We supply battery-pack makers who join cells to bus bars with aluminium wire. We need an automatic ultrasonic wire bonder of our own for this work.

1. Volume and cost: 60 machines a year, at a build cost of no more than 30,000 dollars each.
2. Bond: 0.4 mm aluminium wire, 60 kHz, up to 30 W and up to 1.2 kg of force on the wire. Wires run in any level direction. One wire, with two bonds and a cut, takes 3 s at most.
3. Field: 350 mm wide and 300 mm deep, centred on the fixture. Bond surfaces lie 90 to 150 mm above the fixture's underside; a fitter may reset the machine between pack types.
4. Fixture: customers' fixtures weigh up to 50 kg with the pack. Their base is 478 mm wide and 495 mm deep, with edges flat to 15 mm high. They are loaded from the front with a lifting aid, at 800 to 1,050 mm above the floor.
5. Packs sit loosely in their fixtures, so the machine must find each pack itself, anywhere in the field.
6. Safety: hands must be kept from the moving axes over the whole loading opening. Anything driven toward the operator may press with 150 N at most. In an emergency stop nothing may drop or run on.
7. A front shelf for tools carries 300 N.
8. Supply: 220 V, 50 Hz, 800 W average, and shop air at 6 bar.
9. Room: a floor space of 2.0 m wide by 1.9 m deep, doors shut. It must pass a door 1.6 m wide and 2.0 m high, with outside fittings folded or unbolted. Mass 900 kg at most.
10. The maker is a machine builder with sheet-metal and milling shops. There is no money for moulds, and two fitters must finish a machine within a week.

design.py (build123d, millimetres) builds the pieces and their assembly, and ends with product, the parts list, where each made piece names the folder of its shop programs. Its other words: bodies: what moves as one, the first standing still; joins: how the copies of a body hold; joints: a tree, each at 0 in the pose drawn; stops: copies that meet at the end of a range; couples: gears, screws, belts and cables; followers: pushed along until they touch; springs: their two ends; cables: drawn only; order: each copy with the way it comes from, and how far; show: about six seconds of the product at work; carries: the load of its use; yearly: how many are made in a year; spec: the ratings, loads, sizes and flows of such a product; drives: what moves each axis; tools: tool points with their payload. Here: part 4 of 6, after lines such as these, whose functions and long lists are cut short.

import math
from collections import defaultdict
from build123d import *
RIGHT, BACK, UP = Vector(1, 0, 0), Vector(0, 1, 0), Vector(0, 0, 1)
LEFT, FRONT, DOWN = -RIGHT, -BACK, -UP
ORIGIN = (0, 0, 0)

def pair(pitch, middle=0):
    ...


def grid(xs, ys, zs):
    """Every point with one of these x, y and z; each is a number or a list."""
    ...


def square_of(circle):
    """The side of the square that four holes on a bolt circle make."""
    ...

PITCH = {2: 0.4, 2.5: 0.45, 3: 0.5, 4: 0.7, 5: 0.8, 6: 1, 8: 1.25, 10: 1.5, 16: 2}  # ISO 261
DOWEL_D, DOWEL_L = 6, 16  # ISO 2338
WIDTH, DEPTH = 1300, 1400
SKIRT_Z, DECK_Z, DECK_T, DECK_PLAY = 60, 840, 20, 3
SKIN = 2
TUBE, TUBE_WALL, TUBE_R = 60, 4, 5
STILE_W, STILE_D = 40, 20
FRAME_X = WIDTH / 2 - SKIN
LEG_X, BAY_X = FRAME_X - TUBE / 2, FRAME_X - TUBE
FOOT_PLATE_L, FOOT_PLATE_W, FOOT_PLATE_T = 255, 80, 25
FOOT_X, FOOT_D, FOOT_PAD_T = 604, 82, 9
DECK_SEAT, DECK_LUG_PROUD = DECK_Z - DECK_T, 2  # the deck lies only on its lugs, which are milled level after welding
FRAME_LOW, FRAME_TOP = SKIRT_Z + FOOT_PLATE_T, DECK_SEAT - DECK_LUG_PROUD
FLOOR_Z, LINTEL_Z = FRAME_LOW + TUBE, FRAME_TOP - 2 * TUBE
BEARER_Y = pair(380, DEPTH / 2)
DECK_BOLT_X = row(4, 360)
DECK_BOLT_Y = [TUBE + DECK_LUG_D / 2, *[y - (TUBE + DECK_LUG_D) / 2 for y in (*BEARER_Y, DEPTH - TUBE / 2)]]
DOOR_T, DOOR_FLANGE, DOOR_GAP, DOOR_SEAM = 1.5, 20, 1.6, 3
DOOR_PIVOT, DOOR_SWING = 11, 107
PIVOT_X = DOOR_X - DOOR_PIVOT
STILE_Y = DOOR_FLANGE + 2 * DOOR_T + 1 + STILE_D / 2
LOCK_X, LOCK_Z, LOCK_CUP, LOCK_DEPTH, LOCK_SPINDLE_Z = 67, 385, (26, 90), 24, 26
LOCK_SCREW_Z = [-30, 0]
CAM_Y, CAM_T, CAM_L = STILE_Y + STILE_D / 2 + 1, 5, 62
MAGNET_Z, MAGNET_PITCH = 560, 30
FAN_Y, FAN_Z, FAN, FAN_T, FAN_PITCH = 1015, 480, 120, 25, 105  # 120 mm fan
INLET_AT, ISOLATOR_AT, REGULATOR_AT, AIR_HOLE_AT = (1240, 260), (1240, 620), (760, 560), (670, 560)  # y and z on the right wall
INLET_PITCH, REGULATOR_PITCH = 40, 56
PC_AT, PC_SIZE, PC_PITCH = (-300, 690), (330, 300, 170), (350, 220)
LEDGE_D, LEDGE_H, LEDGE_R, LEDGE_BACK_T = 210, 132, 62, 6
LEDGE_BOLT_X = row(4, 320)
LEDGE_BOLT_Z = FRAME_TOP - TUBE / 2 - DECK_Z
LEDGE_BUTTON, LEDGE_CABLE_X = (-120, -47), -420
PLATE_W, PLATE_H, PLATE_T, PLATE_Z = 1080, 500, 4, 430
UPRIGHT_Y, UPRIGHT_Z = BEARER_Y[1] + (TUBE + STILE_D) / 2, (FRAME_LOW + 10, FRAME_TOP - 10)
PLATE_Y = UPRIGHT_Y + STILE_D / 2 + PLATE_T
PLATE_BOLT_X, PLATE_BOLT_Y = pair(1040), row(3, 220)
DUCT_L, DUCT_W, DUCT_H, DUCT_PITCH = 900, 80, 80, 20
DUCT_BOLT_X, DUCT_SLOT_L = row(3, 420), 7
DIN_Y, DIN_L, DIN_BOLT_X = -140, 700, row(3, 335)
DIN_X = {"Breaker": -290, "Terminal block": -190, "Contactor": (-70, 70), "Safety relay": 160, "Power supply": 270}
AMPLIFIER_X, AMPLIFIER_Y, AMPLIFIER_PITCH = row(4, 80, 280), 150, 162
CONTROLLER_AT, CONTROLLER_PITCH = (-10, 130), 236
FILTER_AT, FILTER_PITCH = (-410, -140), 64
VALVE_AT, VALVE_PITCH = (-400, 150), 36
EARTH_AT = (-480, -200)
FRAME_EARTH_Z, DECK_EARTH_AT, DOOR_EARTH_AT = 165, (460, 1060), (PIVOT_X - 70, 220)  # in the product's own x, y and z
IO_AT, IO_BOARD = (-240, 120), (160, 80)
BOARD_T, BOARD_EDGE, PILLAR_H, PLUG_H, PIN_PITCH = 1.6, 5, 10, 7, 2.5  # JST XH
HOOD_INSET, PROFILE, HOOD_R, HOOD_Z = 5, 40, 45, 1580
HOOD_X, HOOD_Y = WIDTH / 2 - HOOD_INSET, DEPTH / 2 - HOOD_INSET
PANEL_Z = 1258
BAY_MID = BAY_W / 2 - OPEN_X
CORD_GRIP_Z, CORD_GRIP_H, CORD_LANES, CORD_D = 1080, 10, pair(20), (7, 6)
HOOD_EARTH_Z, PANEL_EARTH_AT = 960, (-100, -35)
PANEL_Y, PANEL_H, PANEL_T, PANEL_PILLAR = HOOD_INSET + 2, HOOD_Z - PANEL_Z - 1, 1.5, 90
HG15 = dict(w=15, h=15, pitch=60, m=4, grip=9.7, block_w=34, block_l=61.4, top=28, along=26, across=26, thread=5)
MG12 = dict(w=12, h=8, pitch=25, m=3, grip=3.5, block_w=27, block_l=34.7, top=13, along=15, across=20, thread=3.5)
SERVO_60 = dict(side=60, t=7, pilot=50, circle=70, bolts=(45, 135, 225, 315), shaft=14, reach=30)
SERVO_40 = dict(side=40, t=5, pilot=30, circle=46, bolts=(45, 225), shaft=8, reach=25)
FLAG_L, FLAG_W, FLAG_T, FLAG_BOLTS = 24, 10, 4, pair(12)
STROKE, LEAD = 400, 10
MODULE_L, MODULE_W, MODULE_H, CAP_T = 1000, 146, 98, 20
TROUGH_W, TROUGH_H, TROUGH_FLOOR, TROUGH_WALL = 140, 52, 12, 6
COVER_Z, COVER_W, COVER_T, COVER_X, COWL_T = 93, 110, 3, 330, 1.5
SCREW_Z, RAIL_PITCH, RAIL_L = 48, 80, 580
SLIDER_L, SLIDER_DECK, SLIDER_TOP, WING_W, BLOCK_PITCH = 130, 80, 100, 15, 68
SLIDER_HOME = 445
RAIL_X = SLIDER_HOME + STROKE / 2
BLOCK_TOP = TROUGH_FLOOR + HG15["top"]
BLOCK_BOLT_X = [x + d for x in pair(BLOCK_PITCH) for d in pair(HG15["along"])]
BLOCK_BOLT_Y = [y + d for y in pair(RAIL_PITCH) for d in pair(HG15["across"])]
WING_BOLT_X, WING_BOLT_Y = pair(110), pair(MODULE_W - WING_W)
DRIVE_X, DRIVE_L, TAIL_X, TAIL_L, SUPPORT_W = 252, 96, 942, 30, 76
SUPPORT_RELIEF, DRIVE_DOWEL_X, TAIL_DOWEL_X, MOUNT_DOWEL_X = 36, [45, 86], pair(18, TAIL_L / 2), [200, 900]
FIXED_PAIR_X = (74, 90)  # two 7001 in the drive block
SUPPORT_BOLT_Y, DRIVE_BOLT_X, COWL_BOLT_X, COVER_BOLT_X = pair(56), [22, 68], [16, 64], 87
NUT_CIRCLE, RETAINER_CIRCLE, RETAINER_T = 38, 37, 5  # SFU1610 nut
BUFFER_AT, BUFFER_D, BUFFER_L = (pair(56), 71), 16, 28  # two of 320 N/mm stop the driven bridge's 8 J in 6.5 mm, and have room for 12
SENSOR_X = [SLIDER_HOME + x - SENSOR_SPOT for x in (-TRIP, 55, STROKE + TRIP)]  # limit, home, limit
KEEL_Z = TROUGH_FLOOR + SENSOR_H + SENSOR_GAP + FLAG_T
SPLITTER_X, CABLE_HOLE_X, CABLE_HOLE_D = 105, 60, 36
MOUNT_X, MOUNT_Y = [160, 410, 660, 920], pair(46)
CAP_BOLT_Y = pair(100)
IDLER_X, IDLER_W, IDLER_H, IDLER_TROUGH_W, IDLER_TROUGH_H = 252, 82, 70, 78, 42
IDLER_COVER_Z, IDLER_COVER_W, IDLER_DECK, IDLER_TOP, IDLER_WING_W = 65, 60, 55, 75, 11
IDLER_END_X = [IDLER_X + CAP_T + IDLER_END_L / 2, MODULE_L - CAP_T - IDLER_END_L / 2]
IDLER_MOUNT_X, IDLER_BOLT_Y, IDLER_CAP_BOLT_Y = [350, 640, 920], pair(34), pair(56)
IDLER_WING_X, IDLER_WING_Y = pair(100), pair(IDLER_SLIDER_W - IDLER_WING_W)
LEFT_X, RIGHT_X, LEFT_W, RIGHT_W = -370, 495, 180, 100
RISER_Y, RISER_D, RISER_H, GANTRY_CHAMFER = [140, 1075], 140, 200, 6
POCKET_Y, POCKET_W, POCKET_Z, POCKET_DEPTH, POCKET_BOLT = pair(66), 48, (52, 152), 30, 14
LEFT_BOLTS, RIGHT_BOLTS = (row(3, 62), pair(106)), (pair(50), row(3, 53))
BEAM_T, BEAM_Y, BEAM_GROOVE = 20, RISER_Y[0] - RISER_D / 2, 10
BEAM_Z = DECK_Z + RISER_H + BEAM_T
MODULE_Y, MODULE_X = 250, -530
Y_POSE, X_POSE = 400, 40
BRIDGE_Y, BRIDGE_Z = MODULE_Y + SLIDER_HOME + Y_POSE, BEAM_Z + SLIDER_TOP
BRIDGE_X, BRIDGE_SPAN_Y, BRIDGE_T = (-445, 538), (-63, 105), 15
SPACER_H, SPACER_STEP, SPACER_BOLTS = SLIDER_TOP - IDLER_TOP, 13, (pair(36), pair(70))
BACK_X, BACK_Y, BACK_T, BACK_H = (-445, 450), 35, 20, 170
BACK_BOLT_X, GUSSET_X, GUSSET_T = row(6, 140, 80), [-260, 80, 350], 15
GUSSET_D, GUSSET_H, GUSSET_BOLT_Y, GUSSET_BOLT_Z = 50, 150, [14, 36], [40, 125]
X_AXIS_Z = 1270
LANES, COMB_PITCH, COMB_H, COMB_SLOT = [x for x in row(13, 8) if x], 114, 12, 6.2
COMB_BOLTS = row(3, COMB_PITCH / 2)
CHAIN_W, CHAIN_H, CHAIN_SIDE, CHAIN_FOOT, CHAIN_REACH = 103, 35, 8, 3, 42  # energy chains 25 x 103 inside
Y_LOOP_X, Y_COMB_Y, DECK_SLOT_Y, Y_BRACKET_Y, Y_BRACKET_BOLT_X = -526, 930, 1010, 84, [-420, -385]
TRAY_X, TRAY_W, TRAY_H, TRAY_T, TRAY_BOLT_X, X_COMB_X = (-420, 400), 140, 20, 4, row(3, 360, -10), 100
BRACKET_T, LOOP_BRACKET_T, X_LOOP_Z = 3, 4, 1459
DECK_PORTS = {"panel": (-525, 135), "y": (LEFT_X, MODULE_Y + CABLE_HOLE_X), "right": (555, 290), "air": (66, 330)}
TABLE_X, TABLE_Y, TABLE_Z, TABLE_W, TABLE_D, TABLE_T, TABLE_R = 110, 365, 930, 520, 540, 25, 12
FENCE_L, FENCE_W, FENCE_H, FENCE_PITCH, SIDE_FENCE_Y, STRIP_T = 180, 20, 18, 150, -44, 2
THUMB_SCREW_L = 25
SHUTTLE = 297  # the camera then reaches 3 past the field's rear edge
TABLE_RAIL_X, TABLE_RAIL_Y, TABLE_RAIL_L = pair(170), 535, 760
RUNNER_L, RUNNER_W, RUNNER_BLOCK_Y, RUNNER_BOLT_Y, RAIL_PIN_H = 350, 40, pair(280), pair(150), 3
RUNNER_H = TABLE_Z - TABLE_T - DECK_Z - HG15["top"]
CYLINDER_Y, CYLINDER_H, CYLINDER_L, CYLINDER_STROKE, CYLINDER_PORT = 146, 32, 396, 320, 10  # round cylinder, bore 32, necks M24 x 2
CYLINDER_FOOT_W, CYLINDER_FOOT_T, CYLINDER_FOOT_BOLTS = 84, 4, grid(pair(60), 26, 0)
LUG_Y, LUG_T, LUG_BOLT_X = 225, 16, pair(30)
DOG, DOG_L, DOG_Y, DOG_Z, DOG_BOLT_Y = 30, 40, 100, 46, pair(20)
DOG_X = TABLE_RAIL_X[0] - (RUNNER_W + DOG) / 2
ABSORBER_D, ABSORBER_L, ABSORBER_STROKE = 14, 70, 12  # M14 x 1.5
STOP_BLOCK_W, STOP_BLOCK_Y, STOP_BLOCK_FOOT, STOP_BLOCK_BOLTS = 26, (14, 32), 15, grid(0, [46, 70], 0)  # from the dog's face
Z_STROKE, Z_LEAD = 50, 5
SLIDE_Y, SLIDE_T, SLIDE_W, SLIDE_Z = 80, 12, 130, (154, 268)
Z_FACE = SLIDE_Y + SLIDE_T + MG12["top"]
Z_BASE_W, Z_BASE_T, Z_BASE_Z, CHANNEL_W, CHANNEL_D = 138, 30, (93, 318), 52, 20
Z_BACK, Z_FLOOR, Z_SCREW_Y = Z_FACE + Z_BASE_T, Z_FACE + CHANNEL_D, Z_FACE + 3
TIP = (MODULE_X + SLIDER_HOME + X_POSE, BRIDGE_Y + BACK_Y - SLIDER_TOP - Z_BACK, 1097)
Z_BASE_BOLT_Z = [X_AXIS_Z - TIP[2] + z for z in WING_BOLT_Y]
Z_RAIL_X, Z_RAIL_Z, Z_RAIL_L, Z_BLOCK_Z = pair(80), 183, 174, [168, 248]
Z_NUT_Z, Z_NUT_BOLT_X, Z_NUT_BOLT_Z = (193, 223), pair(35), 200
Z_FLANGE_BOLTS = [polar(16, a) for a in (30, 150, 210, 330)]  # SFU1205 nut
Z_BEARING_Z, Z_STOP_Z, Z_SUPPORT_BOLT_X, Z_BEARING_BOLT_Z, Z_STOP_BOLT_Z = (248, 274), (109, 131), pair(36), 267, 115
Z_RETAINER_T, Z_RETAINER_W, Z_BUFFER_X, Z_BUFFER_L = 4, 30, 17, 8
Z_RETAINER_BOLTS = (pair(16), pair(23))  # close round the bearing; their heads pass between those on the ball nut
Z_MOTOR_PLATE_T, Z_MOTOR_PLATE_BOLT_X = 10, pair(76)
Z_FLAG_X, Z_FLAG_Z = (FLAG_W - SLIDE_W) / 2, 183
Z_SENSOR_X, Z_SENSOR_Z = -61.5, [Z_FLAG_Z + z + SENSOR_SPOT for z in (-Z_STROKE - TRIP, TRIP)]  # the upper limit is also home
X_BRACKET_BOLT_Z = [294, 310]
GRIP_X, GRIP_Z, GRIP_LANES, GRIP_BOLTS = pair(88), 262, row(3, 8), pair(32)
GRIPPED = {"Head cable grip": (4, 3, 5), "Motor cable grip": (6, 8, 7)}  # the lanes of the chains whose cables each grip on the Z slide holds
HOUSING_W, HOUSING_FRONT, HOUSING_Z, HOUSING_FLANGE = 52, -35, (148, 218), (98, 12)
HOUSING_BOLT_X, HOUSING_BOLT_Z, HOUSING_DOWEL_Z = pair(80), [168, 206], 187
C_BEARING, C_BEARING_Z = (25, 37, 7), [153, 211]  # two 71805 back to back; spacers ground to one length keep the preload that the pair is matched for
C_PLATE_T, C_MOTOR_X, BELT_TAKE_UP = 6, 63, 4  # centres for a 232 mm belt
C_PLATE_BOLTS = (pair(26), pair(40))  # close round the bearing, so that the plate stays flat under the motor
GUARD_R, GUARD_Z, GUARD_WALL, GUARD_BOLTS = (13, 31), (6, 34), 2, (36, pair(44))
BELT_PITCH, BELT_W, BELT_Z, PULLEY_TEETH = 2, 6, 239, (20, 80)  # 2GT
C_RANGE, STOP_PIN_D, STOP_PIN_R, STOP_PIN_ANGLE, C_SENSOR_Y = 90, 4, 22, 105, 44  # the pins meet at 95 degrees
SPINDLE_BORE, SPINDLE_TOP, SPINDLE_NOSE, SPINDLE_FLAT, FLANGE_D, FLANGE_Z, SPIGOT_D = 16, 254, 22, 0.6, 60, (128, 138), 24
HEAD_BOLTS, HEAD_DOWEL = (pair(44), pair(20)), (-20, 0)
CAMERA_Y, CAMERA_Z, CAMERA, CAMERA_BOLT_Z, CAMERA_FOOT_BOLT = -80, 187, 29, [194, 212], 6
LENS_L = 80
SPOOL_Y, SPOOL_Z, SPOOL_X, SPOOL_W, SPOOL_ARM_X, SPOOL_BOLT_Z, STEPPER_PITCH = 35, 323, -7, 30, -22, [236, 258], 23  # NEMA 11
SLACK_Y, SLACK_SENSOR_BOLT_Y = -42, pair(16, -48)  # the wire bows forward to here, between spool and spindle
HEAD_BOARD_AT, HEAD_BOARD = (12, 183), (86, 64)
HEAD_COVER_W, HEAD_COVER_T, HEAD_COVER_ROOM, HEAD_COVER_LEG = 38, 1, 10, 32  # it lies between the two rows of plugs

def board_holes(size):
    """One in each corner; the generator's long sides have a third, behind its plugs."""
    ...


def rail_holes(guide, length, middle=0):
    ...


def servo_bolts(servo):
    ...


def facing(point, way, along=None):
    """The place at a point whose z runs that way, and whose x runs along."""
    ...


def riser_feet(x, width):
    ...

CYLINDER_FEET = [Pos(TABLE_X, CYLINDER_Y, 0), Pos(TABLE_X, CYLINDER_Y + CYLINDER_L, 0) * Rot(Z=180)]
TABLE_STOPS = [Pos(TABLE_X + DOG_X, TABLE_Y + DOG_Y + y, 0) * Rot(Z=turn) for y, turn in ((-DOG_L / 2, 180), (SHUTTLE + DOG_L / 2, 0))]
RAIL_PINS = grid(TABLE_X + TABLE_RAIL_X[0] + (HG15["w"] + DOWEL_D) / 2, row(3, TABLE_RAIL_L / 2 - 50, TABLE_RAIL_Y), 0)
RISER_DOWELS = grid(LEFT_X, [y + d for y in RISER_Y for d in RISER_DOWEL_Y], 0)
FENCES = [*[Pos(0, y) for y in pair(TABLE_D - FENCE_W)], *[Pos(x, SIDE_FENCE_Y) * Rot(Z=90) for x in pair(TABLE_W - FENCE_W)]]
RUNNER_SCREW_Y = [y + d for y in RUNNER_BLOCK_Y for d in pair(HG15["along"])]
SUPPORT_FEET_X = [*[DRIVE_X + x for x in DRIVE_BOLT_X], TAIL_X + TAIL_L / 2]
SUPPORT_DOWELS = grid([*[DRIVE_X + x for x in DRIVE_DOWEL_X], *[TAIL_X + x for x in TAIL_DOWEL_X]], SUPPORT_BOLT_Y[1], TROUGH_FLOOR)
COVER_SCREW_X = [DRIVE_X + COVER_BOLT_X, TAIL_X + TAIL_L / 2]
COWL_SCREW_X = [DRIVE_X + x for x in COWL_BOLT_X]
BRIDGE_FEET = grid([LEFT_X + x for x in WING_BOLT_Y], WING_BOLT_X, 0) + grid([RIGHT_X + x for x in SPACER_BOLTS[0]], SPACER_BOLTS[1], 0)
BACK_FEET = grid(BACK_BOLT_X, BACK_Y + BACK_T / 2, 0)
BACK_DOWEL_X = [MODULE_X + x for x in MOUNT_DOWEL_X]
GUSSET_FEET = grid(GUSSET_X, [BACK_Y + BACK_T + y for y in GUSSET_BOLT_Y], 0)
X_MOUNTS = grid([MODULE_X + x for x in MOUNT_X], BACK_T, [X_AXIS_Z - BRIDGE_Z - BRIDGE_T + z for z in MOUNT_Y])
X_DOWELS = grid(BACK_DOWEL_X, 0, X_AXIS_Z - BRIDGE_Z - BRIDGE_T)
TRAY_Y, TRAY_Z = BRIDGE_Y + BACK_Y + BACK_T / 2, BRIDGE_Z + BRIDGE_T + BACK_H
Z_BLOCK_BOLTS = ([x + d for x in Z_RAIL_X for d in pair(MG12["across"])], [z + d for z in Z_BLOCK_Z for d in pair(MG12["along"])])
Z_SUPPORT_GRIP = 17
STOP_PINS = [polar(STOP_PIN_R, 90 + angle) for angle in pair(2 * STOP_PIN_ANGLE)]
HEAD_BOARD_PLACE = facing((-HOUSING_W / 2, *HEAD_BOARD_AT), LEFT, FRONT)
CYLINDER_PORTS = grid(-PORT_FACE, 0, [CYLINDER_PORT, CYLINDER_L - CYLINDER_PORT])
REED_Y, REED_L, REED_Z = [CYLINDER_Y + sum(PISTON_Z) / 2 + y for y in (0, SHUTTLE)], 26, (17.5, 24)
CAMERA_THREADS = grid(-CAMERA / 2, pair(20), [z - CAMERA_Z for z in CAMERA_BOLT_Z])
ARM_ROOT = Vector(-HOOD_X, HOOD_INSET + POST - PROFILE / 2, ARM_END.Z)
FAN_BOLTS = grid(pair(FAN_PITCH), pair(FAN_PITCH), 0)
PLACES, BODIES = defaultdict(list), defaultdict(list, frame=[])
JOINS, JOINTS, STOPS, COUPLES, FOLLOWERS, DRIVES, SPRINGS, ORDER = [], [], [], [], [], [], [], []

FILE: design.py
class Bench:
    """Places copies in one frame and on one body, and notes each step."""

    def __init__(self, frame, body, steps, access=()):
        self.frame, self.body, self.steps, self.access = frame, body, steps, access

    def within(self, place=Location(), body=None):
        return Bench(self.frame * place, body or self.body, self.steps, self.access)

    def reached_by(self, *moves):
        """The same bench, for places that lie round a corner: these moves lead out into the open."""
        return Bench(self.frame, self.body, self.steps, [self.way(move) for move in moves])

    def aside(self, place=Location(), body=None):
        return Bench(self.frame * place, body or self.body, [])

    def point(self, point):
        return [round(v, 4) for v in (self.frame * Pos(point)).position]

    def way(self, way):
        return [round(v, 5) for v in (self.frame * Pos(way)).position - self.frame.position]

    def copy(self, piece, place, body=None):
        PLACES[piece].append(self.frame * (place if isinstance(place, Location) else Pos(place)))
        name = f"{piece}-{len(PLACES[piece])}"
        BODIES[body or self.body].append(name)
        return name

    def step(self, names, way, travel, **more):
        way_in = {"path": [self.way(way * travel), *self.access]} if self.access else {"from": self.way(way), "travel": travel}
        self.steps.append({"put": names, **way_in, **more})
        return names

    def several(self, piece, places, way, travel=40):
        return self.step([self.copy(piece, place) for place in places], way, travel)

    def put(self, piece, place, way, travel=40):
        return self.several(piece, [place], way, travel)[0]

    def unit(self, parts, way, travel=40):
        """The parts of one bought unit: piece, place and, if it is another, body."""
        return self.step([self.copy(*part) for part in parts], way, travel)

    def mount(self, name, group, way, travel=60):
        self.steps.append({"group": name, "steps": group.steps})
        self.step(["@" + name], way, travel)

    def screws(self, m, length, points, way, kind="Cap"):
        """Screws whose heads bear at these points and look that way; on the axes and as pivots they go in with medium thread locker."""
        return self.several(f"{kind} screw M{m}x{length}", [facing(point, way) for point in points], way, length + 2)

    def nuts(self, m, points, way, kind="Nut"):
        return self.several(f"{kind} M{m}", [facing(point, way) for point in points], way, 12)

    def dowels(self, copy, points, way, proud=DOWEL_L / 2):
        """Dowels pressed into a copy at these points of its face."""
        join("press", copy, *self.several(f"Dowel {DOWEL_D}x{DOWEL_L}", [facing(Vector(point) + way * (proud - DOWEL_L), way) for point in points], way, DOWEL_L))

    def wind(self, piece, place):
        """A belt, band or strip that is laid round what is there."""
        name = self.copy(piece, place)
        self.steps.append({"put": [name], "in_place": "wound"})
        return name

    def hammer_nut(self, point, out, slot):
        """It drops into the slot and turns a quarter."""
        name = self.copy("Hammer nut", facing(point, out, slot))
        self.step([name], out, 10, turn={"at": self.point(point), "axis": self.way(out), "angle": 90})

    def joint(self, name, kind, point, axis, **more):
        """The body of this name moves on the bench's body."""
        JOINTS.append({"name": name, "type": kind, "on": self.body, "moves": name, "at": self.point(point), "axis": self.way(axis), **more})


def join(kind, copy, *others):
    JOINS.extend([copy, other, kind] for other in others)


def drive(joint, by, rated, peak, speed, **more):
    DRIVES.append({"joint": joint, "by": by, "rated": round(rated, 2), "peak": round(peak, 2), "speed": speed, **more})


def screw_drive(joint, by, torque, lead, speed, **more):
    """A servo on a ball screw that is nine tenths efficient; its peak is three times its rated torque."""
    force = round(0.9 * 2000 * math.pi * torque / lead)
    drive(joint, by, force, 3 * force, speed, **more)


SHOP = Bench(Location(), "frame", ORDER)
ABOUT_FACE = Pos(0, DEPTH, 0) * Rot(Z=180)  # turns the front into the back, and the left into the right
ENDS = {"front": Location(), "rear": ABOUT_FACE}
PLATE = facing((0, PLATE_Y, PLATE_Z), BACK, LEFT)
PANEL = Pos(BAY_MID, PANEL_Y, PANEL_Z + PANEL_H / 2)
Y_MODULE, IDLER = (facing((x, MODULE_Y, BEAM_Z), UP, BACK) for x in (LEFT_X, RIGHT_X))
X_MODULE = facing((MODULE_X, BRIDGE_Y + BACK_Y, X_AXIS_Z), FRONT, RIGHT)
FRAME_EARTHS = [facing((x, UPRIGHT_Y + STILE_D / 2, FRAME_EARTH_Z), BACK, UP) for x in PLATE_BOLT_X]
DECK_EARTH = facing((*DECK_EARTH_AT, DECK_SEAT), DOWN, RIGHT)
HOOD_EARTH = facing((PROFILE - HOOD_X, ARM_ROOT.Y, HOOD_EARTH_Z), RIGHT, BACK)
PANEL_EARTH = facing((PANEL_EARTH_AT[0], 0, PANEL_EARTH_AT[1]), BACK, RIGHT)
FERRITE = facing((-944, -50, 1028), (-0.25, 0, 1))


def weld_cabinet():
    """MIG welded, with stitch welds on floor and skins."""
    b = SHOP.aside()
    low, high, half = FRAME_LOW + TUBE / 2, FRAME_TOP - TUBE / 2, TUBE / 2
    legs = {}
    for side in (-1, 1):
        for y, foot_y in ((half, FOOT_PLATE_W / 2), (DEPTH - half, DEPTH - FOOT_PLATE_W / 2)):
            plate = b.put("Foot plate", Pos(side * FOOT_X, foot_y, SKIRT_Z) * Rot(Z=90 - 90 * side), DOWN)
            legs[side, y] = b.put("Leg", (side * LEG_X, y, FRAME_LOW), UP)
            join("weld", plate, legs[side, y])
    side_rails, bearers = {}, {}
    for z in (low, high):
        for side in (-1, 1):
            side_rails[side, z] = b.put("Side rail", (side * LEG_X, DEPTH / 2, z), UP, 80)
            join("weld", side_rails[side, z], legs[side, half], legs[side, DEPTH - half])
        for y in BEARER_Y:
            bearers[y, z] = b.put("Cross rail", (0, y, z), UP, 80)
            join("weld", bearers[y, z], side_rails[-1, z], side_rails[1, z])
    floor = b.put("Cabinet floor", (0, 0, FLOOR_Z), LEFT, WIDTH)
    join("weld", floor, side_rails[-1, low], side_rails[1, low], *[bearers[y, low] for y in BEARER_Y])
    for upright in b.several("Plate upright", grid(PLATE_BOLT_X, UPRIGHT_Y, UPRIGHT_Z[0]), UP, FRAME_TOP - FRAME_LOW):
        join("weld", upright, bearers[BEARER_Y[1], low], bearers[BEARER_Y[1], high])
    join("press", floor, *b.nuts(4, grid(pair(PC_PITCH[0], PC_AT[0]), pair(PC_PITCH[1], PC_AT[1]), FLOOR_Z), DOWN, "Clinch nut"))
    for end, y, top in ((Location(), half, "Front rail"), (ABOUT_FACE, DEPTH - half, "Cross rail")):
        e = b.within(end)
        rails = [e.put(piece, Pos(0, half, z) * turn, FRONT, 80) for piece, z, turn in (("Door rail", low, Rot()), ("Door rail", LINTEL_Z + half, Rot(Y=180)), (top, high, Rot()))]
        for rail in rails:
            join("weld", rail, legs[-1, y], legs[1, y])
        join("weld", e.put("Door stile", (0, STILE_Y, FLOOR_Z), FRONT, 80), *rails[:2])
        bearers[y, high] = rails[2]
    for y, lug_y in zip((half, *BEARER_Y, DEPTH - half), DECK_BOLT_Y):
        join("weld", bearers[y, high], *b.several("Deck lug", grid(DECK_BOLT_X, lug_y, DECK_SEAT), UP))
    wall = b.aside(Pos(FRAME_X, 0, 0))
    skins = {-1: b.put("Left skin", (-WIDTH / 2, 0, 0), LEFT), 1: wall.put("Right skin", ORIGIN, RIGHT)}
    for m, pitch, y, z in ((3, INLET_PITCH, *INLET_AT), (4, REGULATOR_PITCH, REGULATOR_AT[0], REGULATOR_AT[1] + 30)):
        join("press", skins[1], *wall.nuts(m, grid(0, pair(pitch, y), z), LEFT, "Clinch nut"))
    b.mount("right wall", wall, RIGHT)
    for side, skin in skins.items():
        join("weld", skin, legs[side, half], legs[side, DEPTH - half], side_rails[side, low], side_rails[side, high])
    for k, place in enumerate(grid(pair(2 * FOOT_X), pair(DEPTH - FOOT_PLATE_W, DEPTH / 2), 0), 1):
        foot = b.aside(Pos(place))
        foot.unit([("Foot", ORIGIN), ("Foot pad", ORIGIN)], UP)
        foot.put("Nut M16", facing((0, 0, SKIRT_Z), DOWN), UP, 80)
        b.mount(f"foot {k}", foot, DOWN)
    SHOP.mount("cabinet", b, UP)


def fit_board(b, piece, size, cover=None):
    """A board on pillars that stand on z = 0; its screws also hold the feet of a cover."""
    xs, ys = board_holes(size)
    top = PILLAR_H + BOARD_T
    b.several("Board pillar", grid(xs, ys, 0), UP, 8)
    b.put(piece, (0, 0, PILLAR_H), UP, 20)
    if cover:
        b.put(cover, (0, 0, top), UP, 20)
        top += HEAD_COVER_T
    b.screws(3, 6, grid(xs, ys, top), UP, "Button")


def fit_electrics():
    b = SHOP.aside(PLATE)
    b.put("Electrical plate", ORIGIN, UP)
    duct = b.put("Duct", ORIGIN, UP)
    rail = b.put("DIN rail", (0, DIN_Y, 0), UP)
    b.screws(4, 6, grid(DUCT_BOLT_X, 0, 2) + grid(DIN_BOLT_X, DIN_Y, 1), UP, "Button")
    b.put("Earth stud", (*EARTH_AT, 0), UP)
    for piece, at in DIN_X.items():
        for x in at if isinstance(at, tuple) else (at,):
            join("snap", b.put(piece, (x, DIN_Y, 0), UP), rail)
    b.several("Servo amplifier", grid(AMPLIFIER_X, AMPLIFIER_Y, 0), UP)
    b.screws(4, 8, grid(AMPLIFIER_X, pair(AMPLIFIER_PITCH, AMPLIFIER_Y), 4), UP, "Button")
    for piece, (x, y), pitch in (("Motion controller", CONTROLLER_AT, CONTROLLER_PITCH), ("Mains filter", FILTER_AT, FILTER_PITCH), ("Valve", VALVE_AT, VALVE_PITCH)):
        b.put(piece, (x, y, 0), UP)
        b.screws(4, 8, grid(pair(pitch, x), y, 4), UP, "Button")
    fit_board(b.within(Pos(IO_AT)), "Interface board", IO_BOARD)
    join("snap", b.put("Duct lid", (0, 0, DUCT_H), UP, 70), duct)
    SHOP.several("Earth stud", FRAME_EARTHS, BACK, 500)
    SHOP.mount("electrical plate", b, BACK, 200)
    SHOP.within(PLATE).screws(5, 10, grid(PLATE_BOLT_X, PLATE_BOLT_Y, 0), UP, "Button")
    b = SHOP.within(Pos(*PC_AT, FLOOR_Z + SKIN))
    b.put("Computer", ORIGIN, FRONT, 900)
    b.screws(4, 8, grid(pair(PC_PITCH[0]), pair(PC_PITCH[1]), 2), UP, "Button")
    for way, fan in ((LEFT, Pos(0, 0, -SKIN - FAN_T)), (RIGHT, facing((0, 0, -SKIN), DOWN, RIGHT))):  # the left fan blows in, the right one out
        b = SHOP.within(facing(way * WIDTH / 2 + (0, FAN_Y, FAN_Z), way, BACK))
        inside = b.reached_by(RIGHT * 150, DOWN * 80)
        inside.put("Fan", fan, DOWN, 20)
        b.put("Fan guard", ORIGIN, UP)
        b.screws(4, 35, [Vector(q) + UP * 2 for q in FAN_BOLTS], UP, "Button")
        inside.nuts(4, [Vector(q) + DOWN * (SKIN + FAN_T) for q in FAN_BOLTS], DOWN, "Insert nut")
    b = SHOP.within(facing((WIDTH / 2, 0, 0), RIGHT, BACK))
    b.put("Mains inlet", (*INLET_AT, 0), UP)
    b.screws(3, 8, grid(pair(INLET_PITCH, INLET_AT[0]), INLET_AT[1], 3), UP, "Button")
    b.put("Regulator", (*REGULATOR_AT, 0), UP)
    b.screws(4, 8, grid(pair(REGULATOR_PITCH, REGULATOR_AT[0]), REGULATOR_AT[1] + 30, 2), UP, "Button")
    join("press", "Right skin-1", b.put("Hose grommet", (*AIR_HOLE_AT, 0), UP))
    fit_control(b, [("Isolator", ORIGIN)], ISOLATOR_AT, 22)


def fit_control(b, parts, at, d):
    """A switch or lamp through a 2 mm panel, with its nut behind."""
    b = b.within(Pos(at))
    b.unit(parts, UP, 55)
    b.put(f"Panel nut M{d}", facing((0, 0, -SKIN), DOWN), DOWN, 50)


def fit_ledge():
    b = SHOP.aside(Pos(0, 0, DECK_Z))
    skirt = b.put("Ledge skirt", ORIGIN, UP)
    top, floor = b.put("Ledge top", (0, 0, -SKIN), UP), b.put("Ledge floor", (0, 0, -LEDGE_H), DOWN)
    back = b.put("Ledge back", ORIGIN, BACK)
    join("weld", skirt, top, floor, back)
    join("weld", back, top, floor)
    fit_control(b.within(facing((-WIDTH / 2, *LEDGE_BUTTON), LEFT)), [("Ledge button", ORIGIN)], (0, 0), 12)
    SHOP.mount("ledge", b, FRONT)
    SHOP.reached_by(BACK * 2 * TUBE, UP * 100).screws(6, 10, grid(LEDGE_BOLT_X, TUBE_WALL, DECK_Z + LEDGE_BOLT_Z), BACK)
    join("press", "Front rail-1", SHOP.put("Ledge grommet", facing((LEDGE_CABLE_X, TUBE, DECK_Z + LEDGE_BOLT_Z), BACK), BACK, 80))


def hang_cabinet_doors():
    for end, place in ENDS.items():
        b = SHOP.within(place)
        inside = b.reached_by(BACK * 120)
        b.put("Door magnet", (-STILE_W / 2, 0, MAGNET_Z), LEFT)
        inside.screws(4, 8, grid(-STILE_W / 2 - 3, STILE_Y, pair(MAGNET_PITCH, MAGNET_Z)), LEFT, "Button")
        for piece, side in (("Plain door", -1), ("Lock door", 1)):
            name, x = f"{end} {piece.lower()}", side * PIVOT_X
            b.put("Door washer", (x, DOOR_PIVOT, FLOOR_Z), UP)
            door = b.aside(body=name)
            join("weld", door.put(piece, (x, 0, FLOOR_Z + DOOR_GAP), FRONT), door.put("Door stud", facing((side * DOOR_EARTH_AT[0], DOOR_T, DOOR_EARTH_AT[1]), BACK, UP), BACK))
            b.joint(name, "hinge", (x, DOOR_PIVOT, FLOOR_Z), UP * side, range=[0, DOOR_SWING], after={f"{end} lock": 90} | ({} if side > 0 else {f"{end} lock door": DOOR_SWING}))
            if side > 0:
                fit_lock(door.within(Pos(LOCK_X, 0, LOCK_Z)), f"{end} lock")
            b.mount(name, door, FRONT, 80)
            inside.put("Pivot screw", (x, DOOR_PIVOT, FLOOR_Z), UP, 20)
            inside.put("Pivot screw", facing((x, DOOR_PIVOT, LINTEL_Z), DOWN), DOWN, 20)
        cam = inside.within(Pos(LOCK_X, CAM_Y, LOCK_Z + LOCK_SPINDLE_Z), f"{end} lock")
        cam.put("Lock cam", ORIGIN, BACK, 10)
        cam.screws(5, 10, [(0, CAM_T, 0)], BACK, "Button")


def fit_lock(b, name):
    b.unit([("Lock body", ORIGIN), ("Lock handle", (0, 0, LOCK_SPINDLE_Z), name)], FRONT, 60)
    b.put("Lock yoke", ORIGIN, BACK)
    b.screws(4, 8, grid(0, LOCK_DEPTH + 2, LOCK_SCREW_Z), BACK, "Button")
    b.joint(name, "hinge", (0, 0, LOCK_SPINDLE_Z), FRONT, range=[0, 90])


def fit_deck():
    """The left side is the gantry's datum, and is dowelled; the right side is bolted up parallel to it by running the bridge along."""
    b = SHOP.within(Pos(0, 0, DECK_Z))
    plate = SHOP.aside()
    deck = plate.put("Deck", (0, 0, DECK_Z), UP)
    plate.put("Earth stud", DECK_EARTH, DOWN)
    b.mount("deck", plate, UP)
    b.screws(8, 30, grid(DECK_BOLT_X, DECK_BOLT_Y, -0.04), UP, "Countersunk")
    join("press", deck, *b.several("Deck grommet", [(*at, 0) for at in DECK_PORTS.values()], UP), b.put("Slot grommet", (Y_LOOP_X, DECK_SLOT_Y, 0), UP))
    b.dowels(deck, RISER_DOWELS, UP)
    b.dowels(deck, RAIL_PINS, UP, RAIL_PIN_H)
    for hand, x, width, bolts in (("Left", LEFT_X, LEFT_W, LEFT_BOLTS), ("Right", RIGHT_X, RIGHT_W, RIGHT_BOLTS)):
        risers = b.several(f"{hand} riser", grid(x, RISER_Y, 0), UP)
        b.screws(8, 70, [Vector(q) + UP * POCKET_Z[0] for q in riser_feet(x, width)], UP)
        if hand == "Left":
            for copy, y in zip(risers, RISER_Y):
                b.dowels(copy, [(x, y, RISER_H)], UP)
        b.put(f"{hand} beam", (x, BEAM_Y, RISER_H + BEAM_T), UP)
        b.screws(8, 25, grid([x + d for d in bolts[0]], [y + d for y in RISER_Y for d in bolts[1]], RISER_H + 11), UP)
    SHOP.within(Y_MODULE).dowels("Left beam-1", grid(MOUNT_DOWEL_X, 0, 0), UP)
    fit_comb(b, "Y", Pos(Y_LOOP_X, Y_COMB_Y), 25)


def fit_comb(b, axis, place, length=20, turn=0):
    """An end bracket of that axis's energy chain, and on it the comb that takes the strain off the cables."""
    b = b.within(place)
    b.put(f"{axis} chain end", Rot(Z=turn), UP)
    b.put("Cable comb", (0, 0, CHAIN_FOOT), UP)
    b.screws(4, length, grid(COMB_BOLTS, 0, CHAIN_FOOT + COMB_H), UP)


def fit_flag(b):
    b.put("Sensor flag", ORIGIN, UP)
    b.screws(3, 10, grid(FLAG_BOLTS, 0, FLAG_T - 0.04), UP, "Countersunk")


def fit_guide(b, rail, guide, length, screw, blocks, body):
    """A rail along x; its blocks are run on from the end."""
    b.put(rail, ORIGIN, UP)
    b.screws(guide["m"], screw, grid(rail_holes(guide, length), 0, guide["grip"]), UP)
    for x in blocks:
        b.within(body=body).put(f"Guide block {guide['w']}", (x, 0, 0), RIGHT, length / 2 - x + guide["block_l"] / 2 + 2)


def fit_table_stop(b, name, travel):
    """The loaded table brings 1.5 J, and the cylinder adds 1.9 J over the absorber's stroke."""
    dog, pressed = "Table dog-1", 0 if travel else ABSORBER_STROKE
    b.put("Stop block", ORIGIN, UP)
    b.within(Pos(0, 0, STOP_BLOCK_FOOT)).screws(6, 25, STOP_BLOCK_BOLTS, UP)
    b = b.within(facing((0, 0, DOG_Z), BACK, RIGHT))
    group = b.aside()
    absorber, plunger = group.unit([("Shock absorber", ORIGIN), ("Absorber plunger", (0, 0, pressed), name)], UP)
    group.put("Absorber nut", facing((0, 0, STOP_BLOCK_Y[0]), DOWN), DOWN)
    b.mount(name, group, DOWN, ABSORBER_L)
    b.put("Absorber nut", (0, 0, STOP_BLOCK_Y[1]), UP)
    ends = [-pressed, ABSORBER_STROKE - pressed]
    b.joint(name, "slide", ORIGIN, UP, range=ends)
    STOPS.extend({"joint": name, "at": at, "between": [plunger, absorber]} for at in ends)
    FOLLOWERS.append({"joint": name, "between": [plunger, dog], "toward": -1})  # the absorber's own spring pushes it out
    STOPS.append({"joint": "shuttle", "at": travel, "between": [dog, absorber]})


def fit_clamp_fence(b):
    free, z = THUMB_SCREW_L - FENCE_W, FENCE_H / 2 - 1
    fence = b.put("Clamp fence", ORIGIN, UP)
    screw = b.within(body="fixture clamp").put("Thumb screw", facing((0, FENCE_W / 2 + free, z), BACK), BACK, THUMB_SCREW_L)
    b.joint("fixture clamp", "screw", (0, 0, z), FRONT, pitch=PITCH[8], range=[360 * travel / PITCH[8] for travel in (-FENCE_W - 1, free)], comes_out=True, holds_by=[screw, fence])


def fit_shuttle():
    b = SHOP.within(Pos(0, 0, DECK_Z))
    for x in TABLE_RAIL_X:
        fit_guide(b.within(facing((TABLE_X + x, TABLE_RAIL_Y, 0), UP, BACK)), "Table rail", HG15, TABLE_RAIL_L, 20, [TABLE_Y - TABLE_RAIL_Y + y for y in RUNNER_BLOCK_Y], "shuttle")
    group, axis = b.aside(), facing((TABLE_X, CYLINDER_Y, CYLINDER_H), BACK, RIGHT)
    cylinder = group.unit([("Cylinder", axis), ("Piston rod", axis, "shuttle")], UP)
    for foot in CYLINDER_FEET:
        group.within(foot).put("Cylinder foot", ORIGIN, FRONT, 120)
        group.within(foot).put("Neck nut", facing((0, -CYLINDER_FOOT_T, CYLINDER_H), FRONT), FRONT, 80)
    rod = group.within(Pos(TABLE_X, TABLE_Y + LUG_Y, CYLINDER_H), "shuttle")
    rod.put("Nut M10", facing((0, -LUG_T / 2, 0), FRONT), BACK)
    rod.put("Rod lug", ORIGIN, BACK)
    rod.put("Nut M10", facing((0, LUG_T / 2, 0), BACK), BACK)
    for y in REED_Y:
        switch = group.put("Reed switch", (TABLE_X, y, CYLINDER_H), UP)
        join("clamp", group.wind("Switch clip", (TABLE_X, y, CYLINDER_H)), cylinder[0], switch)
    b.mount("cylinder", group, UP)
    for foot in CYLINDER_FEET:
        b.within(foot * Pos(0, 0, CYLINDER_FOOT_T)).screws(6, 12, CYLINDER_FOOT_BOLTS, UP)
    b.reached_by(UP * 80).within(axis).several("Throttle", [facing(port, LEFT, way) for port, way in zip(CYLINDER_PORTS, (UP, DOWN))], LEFT, 15)
    table = SHOP.within(Pos(TABLE_X, TABLE_Y, TABLE_Z), "shuttle")
    table.several("Runner", grid(TABLE_RAIL_X, 0, -TABLE_T - RUNNER_H), UP)
    table.screws(4, 25, grid([x + d for x in TABLE_RAIL_X for d in pair(HG15["across"])], RUNNER_SCREW_Y, 21 - TABLE_T - RUNNER_H), UP)
    for end, place, at in zip(ENDS, TABLE_STOPS, (0, SHUTTLE)):
        fit_table_stop(b.within(place), f"{end} absorber", at)
    runner = b.within(Pos(TABLE_X + DOG_X, TABLE_Y + DOG_Y, DOG_Z), "shuttle")
    runner.put("Table dog", ORIGIN, LEFT)
    runner.screws(6, 40, grid(-DOG / 2, DOG_BOLT_Y, 0), LEFT)
    table.put("Table", ORIGIN, UP)
    table.screws(5, 30, grid(TABLE_RAIL_X, RUNNER_BOLT_Y, -6) + grid(LUG_BOLT_X, LUG_Y, -6), UP)
    for k, place in enumerate(FENCES):
        fence, strip = table.within(place), STRIP_T if k >= 2 else 0
        if k == 2:
            fit_clamp_fence(fence)
        else:
            fence.put("Fence", ORIGIN, UP)
        if strip:
            fence.put("Fence strip", (0, 0, FENCE_H), UP)
        fence.screws(6, 30, grid(pair(FENCE_PITCH), 0, FENCE_H + strip), UP, "Button")
    b.joint("shuttle", "slide", axis.position, BACK, range=[0, SHUTTLE])
    drive("shuttle", cylinder, 138, 160, 200)  # 2 bar on the piston's ring and on its full face: under 150 N toward the operator


def fit_servo(b, axis, servo, screw, body):
    motor = b.unit([(f"{axis} servo", ORIGIN), (f"{axis} servo shaft", ORIGIN, body)], DOWN)
    b.screws(4, screw, [(x, y, -servo["t"]) for x, y in servo_bolts(servo)], DOWN)
    return motor


def fit_bearing(b, size, place, body, way, travel=40):
    return b.unit([(f"Bearing {size} outer", place), (f"Bearing {size} inner", place, body)], way, travel)


def fit_caps(b, piece, start, bolts):
    for place in (Pos(start + CAP_T, 0, 0) * Rot(Z=180), Pos(MODULE_L - CAP_T, 0, 0)):
        b.within(place).put(piece, ORIGIN, RIGHT)
        b.within(place).screws(4, 16, grid(8, bolts, TROUGH_FLOOR / 2), RIGHT)


def build_module(b, axis, pose, torque):
    """A ball screw module whose slider is the body named after the axis."""
    slide, spin, at = axis.lower(), f"{axis.lower()} screw", SLIDER_HOME + pose
    clamped, shoulder = (DRIVE_X + x for x in FIXED_PAIR_X)

    def on_axis(x, way=RIGHT):
        return facing((x, 0, SCREW_Z), way, BACK)

    bed = b.put("Module trough", ORIGIN, UP)
    for y in pair(RAIL_PITCH):
        fit_guide(b.within(Pos(RAIL_X, y, TROUGH_FLOOR)), "Module rail", HG15, RAIL_L, 20, pair(BLOCK_PITCH, at - RAIL_X), slide)
    b.dowels(bed, SUPPORT_DOWELS, UP)
    b.several("Sensor", grid(SENSOR_X, 0, TROUGH_FLOOR), UP)
    b.screws(3, 10, grid(SENSOR_X, 0, TROUGH_FLOOR + 4), UP)

    support = b.aside()
    support.put("Drive block", (DRIVE_X, 0, 0), UP)
    for x in ((clamped + shoulder) / 2, clamped):
        fit_bearing(support, 7001, on_axis(x), spin, LEFT, DRIVE_L)
    support.put("Bearing retainer", on_axis(clamped, LEFT), LEFT, DRIVE_L)
    support.screws(3, 25, grid(clamped + 20, pair(square_of(RETAINER_CIRCLE)), pair(square_of(RETAINER_CIRCLE), SCREW_Z)), RIGHT)
    support.several("Buffer", [facing(q, RIGHT) for q in grid(DRIVE_X + DRIVE_L, *BUFFER_AT)], RIGHT)
    train = b.aside()
    screw, nut = train.unit([("Ball screw", on_axis(shoulder), spin), ("Ball nut", on_axis(at - SLIDER_L / 2, LEFT), slide)], UP)
    slider = train.within(body=slide).put("Slider", (at, 0, 0), RIGHT, MODULE_L - at + 30)
    train.within(body=slide).dowels(slider, grid(at, WING_BOLT_Y, SLIDER_TOP), UP)
    train.within(body=slide).screws(5, 20, grid(at - SLIDER_L / 2 - 10, pair(square_of(NUT_CIRCLE)), pair(square_of(NUT_CIRCLE), SCREW_Z)), LEFT)
    fit_flag(train.within(facing((at, 0, KEEL_Z), DOWN, RIGHT), slide))
    train.mount(f"{slide} support", support, LEFT)
    train.within(body=spin).put("Locknut M12", on_axis(clamped, LEFT), LEFT, 80)
    coupling = train.within(body=spin).put("Coupling", on_axis(DRIVE_X + 36, LEFT), LEFT, 60)
    _, inner = fit_bearing(train, 6000, on_axis(TAIL_X), spin, RIGHT)
    join("press", inner, screw)
    tail = train.aside()
    tail.put("Tail block", (TAIL_X, 0, 0), UP)
    tail.several("Buffer", [facing(q, LEFT) for q in grid(TAIL_X, *BUFFER_AT)], LEFT)
    train.mount(f"{slide} tail", tail, RIGHT)
    b.mount(f"{slide} drive train", train, UP, 100)
    b.screws(5, 16, grid(SUPPORT_FEET_X, SUPPORT_BOLT_Y, TROUGH_FLOOR - 6), DOWN)
    b.within(Pos(at, 0, 0), slide).screws(4, 25, grid(BLOCK_BOLT_X, BLOCK_BOLT_Y, BLOCK_TOP + 21), UP)
    motor = fit_servo(b.within(facing((DRIVE_X, 0, SCREW_Z), RIGHT, DOWN)), axis, SERVO_60, 16, spin)
    join("clamp", coupling, screw, motor[1])
    b.put("Sensor box", (SPLITTER_X, 0, TROUGH_FLOOR), UP)
    b.screws(3, 10, [(SPLITTER_X, 0, TROUGH_FLOOR + 4)], UP)
    b.put("Module cover", ORIGIN, UP)
    b.put("Motor cowl", ORIGIN, UP, 60)
    b.screws(4, 10, grid(COVER_SCREW_X, SUPPORT_BOLT_Y, COVER_Z + COVER_T) + grid(COWL_SCREW_X, SUPPORT_BOLT_Y, COVER_Z + COWL_T), UP, "Button")
    fit_caps(b, "Module cap", 0, CAP_BOLT_Y)

    b.joint(slide, "slide", (at, 0, SCREW_Z), RIGHT, range=[-pose, STROKE - pose])
    b.joint(spin, "hinge", (shoulder, 0, SCREW_Z), RIGHT)
    COUPLES.append({"follows": spin, "drive": slide, "ratio": -360 / LEAD, "between": [screw, nut], "unit": True})
    screw_drive(slide, motor, torque, LEAD, 500)


def build_idler(b):
    at = SLIDER_HOME + Y_POSE
    b.put("Idler trough", ORIGIN, UP)
    fit_guide(b.within(Pos(RAIL_X, 0, TROUGH_FLOOR)), "Module rail", HG15, RAIL_L, 20, pair(BLOCK_PITCH, at - RAIL_X), "y")
    slider = b.within(Pos(at, 0, 0), "y")
    slider.put("Idler slider", ORIGIN, UP)
    slider.screws(4, 12, grid(BLOCK_BOLT_X, pair(HG15["across"]), BLOCK_TOP + 8), UP)
    b.several("Idler end block", grid(IDLER_END_X, 0, 0), UP)
    b.screws(5, 16, grid(IDLER_END_X, IDLER_BOLT_Y, TROUGH_FLOOR - 6), DOWN)
    b.put("Idler cover", ORIGIN, UP)
    b.screws(4, 10, grid(IDLER_END_X, IDLER_BOLT_Y, IDLER_COVER_Z + COVER_T), UP, "Button")
    fit_caps(b, "Idler cap", IDLER_X, IDLER_CAP_BOLT_Y)

def fit_gantry():
    module, idler = SHOP.aside(Y_MODULE), SHOP.aside(IDLER)
    build_module(module, "Y", Y_POSE, 1.27)
    build_idler(idler)
    for name, group, mounts in (("y module", module, MOUNT_X), ("idler", idler, IDLER_MOUNT_X)):
        SHOP.mount(name, group, UP)
        SHOP.within(group.frame).screws(6, 30, grid(mounts, MOUNT_Y, -BEAM_T), DOWN)

    b = SHOP.within(Pos(0, BRIDGE_Y, BRIDGE_Z), "y")
    b.put("Bridge spacer", (RIGHT_X, 0, -SPACER_H), UP)
    b.screws(5, 16, grid([RIGHT_X + x for x in IDLER_WING_Y], IDLER_WING_X, 7 - SPACER_H), UP)
    b.dowels(b.put("Bridge plate", ORIGIN, UP), grid(BACK_DOWEL_X, BACK_Y + BACK_T / 2, BRIDGE_T), UP)
    b.screws(6, 20, [Vector(q) + UP * 8 for q in BRIDGE_FEET], UP)
    back = b.within(Pos(0, BACK_Y, BRIDGE_T))
    back.dowels(back.put("Bridge back", ORIGIN, UP), X_DOWELS, FRONT)
    back.several("Gusset", grid(GUSSET_X, BACK_T, 0), BACK, 60)
    back.screws(6, 20, grid(GUSSET_X, BACK_T - 10, GUSSET_BOLT_Z), FRONT)
    b.reached_by(DOWN * 10, FRONT * 200).screws(6, 20, [Vector(q) + UP * (BRIDGE_T - 8) for q in BACK_FEET + GUSSET_FEET], DOWN)
    module = SHOP.aside(X_MODULE, "y")
    build_module(module, "X", X_POSE, 0.64)
    SHOP.mount("x module", module, FRONT)
    back.screws(6, 30, X_MOUNTS, BACK)
    b.put("Y cable bracket", (Y_LOOP_X, Y_BRACKET_Y, BRIDGE_T), UP)
    b.screws(4, 10, grid(Y_BRACKET_BOLT_X, Y_BRACKET_Y, BRIDGE_T + LOOP_BRACKET_T), UP, "Button")
    fit_comb(b, "Y", facing((Y_LOOP_X, Y_BRACKET_Y, BRIDGE_T), DOWN, RIGHT), turn=180)
    tray = SHOP.within(Pos(0, TRAY_Y, TRAY_Z), "y")
    tray.put("Cable tray", ORIGIN, UP)
    tray.screws(4, 10, grid(TRAY_BOLT_X, 0, TRAY_T), UP, "Button")
    fit_comb(tray, "X", facing((X_COMB_X, 0, TRAY_T), UP, BACK))


def fit_z_axis():
    b = SHOP.within(Pos(TIP), "x")
    slide = b.within(body="z")
    b.put("Z base", (0, Z_FACE, 0), FRONT)
    b.screws(6, 30, grid(WING_BOLT_X, Z_BACK - 19, Z_BASE_BOLT_Z), FRONT)
    b.put("X cable bracket", (0, Z_BACK, 0), UP)
    b.screws(4, 10, grid(0, Z_BACK + LOOP_BRACKET_T, X_BRACKET_BOLT_Z), BACK, "Button")
    fit_comb(b, "X", facing((0, TRAY_Y - TIP[1], X_LOOP_Z - TIP[2]), UP, BACK))
    for x in Z_RAIL_X:
        fit_guide(b.within(facing((x, Z_FACE, Z_RAIL_Z), FRONT, UP)), "Z rail", MG12, Z_RAIL_L, 10, [z - Z_RAIL_Z for z in Z_BLOCK_Z], "z")
    b.several("Sensor", [facing((Z_SENSOR_X, Z_FACE, z), FRONT, DOWN) for z in Z_SENSOR_Z], FRONT)
    b.screws(3, 10, grid(Z_SENSOR_X, Z_FACE - 4, Z_SENSOR_Z), FRONT)
    b.put("Z stop", (0, Z_SCREW_Y, Z_STOP_Z[1]), FRONT)
    b.screws(5, 25, grid(Z_SUPPORT_BOLT_X, Z_FLOOR - Z_SUPPORT_GRIP, Z_STOP_BOLT_Z), FRONT)
    b.put("Z buffer", (Z_BUFFER_X, Z_SCREW_Y, Z_STOP_Z[1]), UP)

    train = b.aside(Pos(0, Z_SCREW_Y, Z_BEARING_Z[0]))
    nut_z = Z_NUT_Z[1] - Z_BEARING_Z[0]
    train.put("Z bearing block", ORIGIN, UP)
    for z in (7, 0):
        fit_bearing(train, 708, (0, 0, z), "z screw", DOWN)
    train.put("Z retainer", ORIGIN, DOWN)
    train.screws(3, 10, grid(*Z_RETAINER_BOLTS, -Z_RETAINER_T), DOWN)
    train.put("Z buffer", facing((Z_BUFFER_X, 0, -Z_RETAINER_T), DOWN), DOWN)
    carrier = train.aside(Pos(0, 0, nut_z), "z")
    screw, nut = carrier.unit([("Z ball screw", (0, 0, -nut_z), "z screw"), ("Z ball nut", ORIGIN)], UP)
    carrier.put("Z nut block", ORIGIN, DOWN, 90)
    carrier.screws(4, 16, [(x, y, 10) for x, y in Z_FLANGE_BOLTS], UP)
    train.mount("z screw and nut", carrier, DOWN)
    train.within(body="z screw").put("Locknut M8", (0, 0, 14), UP)
    coupling = train.within(body="z screw").put("Z coupling", (0, 0, 53), UP)
    b.mount("z drive train", train, FRONT)
    b.screws(5, 25, grid(Z_SUPPORT_BOLT_X, Z_FLOOR - Z_SUPPORT_GRIP, Z_BEARING_BOLT_Z), FRONT)
    top = Z_BASE_Z[1] + Z_MOTOR_PLATE_T
    b.put("Z motor plate", (0, Z_SCREW_Y, Z_BASE_Z[1]), UP)
    b.screws(5, 20, grid(Z_MOTOR_PLATE_BOLT_X, Z_FACE + Z_BASE_T / 2, top), UP)
    motor = fit_servo(b.within(facing((0, Z_SCREW_Y, top), DOWN, FRONT)), "Z", SERVO_40, 12, "z screw")
    join("clamp", coupling, screw, motor[1])
    plate = slide.aside()
    plate.dowels(plate.put("Z slide", (0, SLIDE_Y, 0), FRONT), grid(HOUSING_BOLT_X, SLIDE_Y, HOUSING_DOWEL_Z), FRONT)
    fit_flag(plate.within(facing((Z_FLAG_X, SLIDE_Y + SLIDE_T, Z_FLAG_Z), BACK, UP)))
    slide.mount("z slide", plate, FRONT)
    slide.screws(3, 10, grid(Z_BLOCK_BOLTS[0], SLIDE_Y + SLIDE_T - 7, Z_BLOCK_BOLTS[1]), FRONT)
    slide.screws(5, 16, grid(Z_NUT_BOLT_X, SLIDE_Y + SLIDE_T - 6, Z_NUT_BOLT_Z), FRONT)
    for piece, x in zip(GRIPPED, GRIP_X):
        grip = slide.within(facing((x, SLIDE_Y, GRIP_Z), FRONT, RIGHT))
        grip.put(piece, ORIGIN, UP)
        grip.screws(3, 16, grid(GRIP_BOLTS, 0, CORD_GRIP_H), UP)

    b.joint("z", "slide", (0, Z_SCREW_Y, Z_NUT_Z[1]), UP, range=[-Z_STROKE, 0])
    b.joint("z screw", "hinge", (0, Z_SCREW_Y, Z_BEARING_Z[0]), UP)
    COUPLES.append({"follows": "z screw", "drive": "z", "ratio": -360 / Z_LEAD, "between": [screw, nut], "unit": True})
    screw_drive("z", motor, 0.32, Z_LEAD, 150, brake=True)


def fit_spool():
    b = SHOP.within(Pos(TIP), "z")
    b.put("Spool bracket", ORIGIN, FRONT)
    b.screws(4, 12, grid(0, SLIDE_Y - BRACKET_T, SPOOL_BOLT_Z), FRONT)
    b.put("Slack sensor", (0, 0, SPOOL_Z), UP)  # the stepper keeps the loop in the fork; if it stays out, the spool is empty
    b.screws(3, 8, grid(SPOOL_ARM_X, SLACK_SENSOR_BOLT_Y, SPOOL_Z), LEFT)
    b = b.within(facing((SPOOL_ARM_X, SPOOL_Y, SPOOL_Z), RIGHT, FRONT))
    motor = b.unit([("Stepper", ORIGIN), ("Stepper shaft", ORIGIN, "spool")], DOWN)
    b.screws(2.5, 6, grid(pair(STEPPER_PITCH), pair(STEPPER_PITCH), BRACKET_T), UP)
    hub = b.within(Pos(0, 0, SPOOL_X - SPOOL_ARM_X), "spool")
    hub.put("Spool hub", ORIGIN, UP)
    hub.screws(3, 8, [(10, 0, -4)], RIGHT, "Set")
    hub.put("Spool", ORIGIN, UP)
    hub.put("Thumb nut", (0, 0, SPOOL_W), UP, 15)
    b.joint("spool", "hinge", ORIGIN, UP)
    drive("spool", motor, 0.04, 0.06, 180)


def fit_c_axis():
    slide = SHOP.within(Pos(TIP), "z")
    b, top = slide.aside(), HOUSING_Z[1]
    housing = b.put("Spindle housing", ORIGIN, UP)
    join("press", housing, *b.several("Stop pin", [(x, y, HOUSING_Z[0] - 9) for x, y in STOP_PINS], DOWN))
    sensor = b.within(facing((0, C_SENSOR_Y, HOUSING_Z[0]), DOWN, FRONT))
    sensor.put("C sensor", ORIGIN, UP)  # it sees the spindle's stop pin pass at 1 mm
    sensor.screws(3, 10, [(0, 0, 4)], UP)
    turning = b.within(body="c")
    fit_bearing(b, 71805, (0, 0, C_BEARING_Z[0]), "c", UP, 70)
    b.put("Outer spacer", (0, 0, C_BEARING_Z[0] + C_BEARING[2]), UP, 60)
    turning.put("Inner spacer", (0, 0, C_BEARING_Z[0] + C_BEARING[2]), UP, 60)
    fit_bearing(b, 71805, (0, 0, C_BEARING_Z[1]), "c", UP)
    b.put("C motor plate", (0, 0, top), UP)
    b.screws(4, 16, grid(*C_PLATE_BOLTS, top + C_PLATE_T), UP)
    shaft = turning.aside()
    spindle = shaft.put("Spindle", ORIGIN, UP)
    join("press", spindle, shaft.put("Stop pin", (0, STOP_PIN_R, FLANGE_Z[0] + 1), UP), shaft.put("Dowel 3x16", (*HEAD_DOWEL, FLANGE_Z[1] - 16), DOWN))
    b.mount("spindle", shaft, DOWN, 120)
    turning.put("Locknut M25", (0, 0, top), UP)
    motor = fit_servo(b.within(Pos(C_MOTOR_X, 0, top)), "C", SERVO_40, 16, "c motor")
    b.nuts(4, [(C_MOTOR_X + x, y, top + C_PLATE_T) for x, y in servo_bolts(SERVO_40)], UP, "Insert nut")
    large = turning.put("Spindle pulley", (0, 0, BELT_Z), UP)
    turning.screws(3, 6, [(0, SPINDLE_FLAT - SPINDLE_NOSE / 2 - 6, BELT_Z + 9)], FRONT, "Set")
    rotor = b.within(Pos(C_MOTOR_X, 0, BELT_Z), "c motor")
    small = rotor.put("Motor pulley", Rot(Y=180), UP)
    rotor.screws(3, 4, [(0, 0.5 - SERVO_40["shaft"] / 2 - 4, -9)], FRONT, "Set")
    belt = b.wind("Belt", (0, 0, BELT_Z))  # it is laid over the pulleys, and the motor is then drawn out to tension it
    b.put("Belt guard", (0, 0, top + C_PLATE_T), UP)
    b.screws(3, 40, grid(*GUARD_BOLTS, top + C_PLATE_T + GUARD_Z[1]), UP)
    slide.mount("c axis", b, FRONT, 100)
    for x, way in zip(HOUSING_BOLT_X, (LEFT, RIGHT)):
        slide.reached_by(way * 120).screws(6, 20, grid(x, SLIDE_Y - HOUSING_FLANGE[1], HOUSING_BOLT_Z), FRONT)
    fit_board(slide.within(HEAD_BOARD_PLACE), "Head board", HEAD_BOARD, "Head board cover")

    b.joint("c", "hinge", (0, 0, C_BEARING_Z[0]), UP, range=[-C_RANGE, C_RANGE])
    b.joint("c motor", "hinge", (C_MOTOR_X, 0, top), UP)
    COUPLES.append({"follows": "c motor", "drive": "c", "between": [small, large], "belt": belt})
    ratio = 0.95 * PULLEY_TEETH[1] / PULLEY_TEETH[0]
    drive("c", motor, 0.16 * ratio, 0.48 * ratio, 360)


def fit_camera():
    b = SHOP.within(Pos(TIP), "z")
    b.put("Camera bracket", ORIGIN, FRONT)
    b.screws(5, 16, grid(CAMERA_FOOT_BOLT, HOUSING_FRONT - 8, CAMERA_BOLT_Z), FRONT)
    optics = b.within(Pos(0, CAMERA_Y, CAMERA_Z))
    optics.put("Camera", ORIGIN, RIGHT)
    optics.screws(3, 12, [Vector(q) + LEFT * 8 for q in CAMERA_THREADS], LEFT)
    optics.put("Lens", (0, 0, -8), DOWN, 10)
    optics.put("Ring light", (0, 0, -14 - LENS_L), DOWN, 20)
    optics.screws(3, 6, [(0, -15, 2 - LENS_L)], FRONT, "Set")
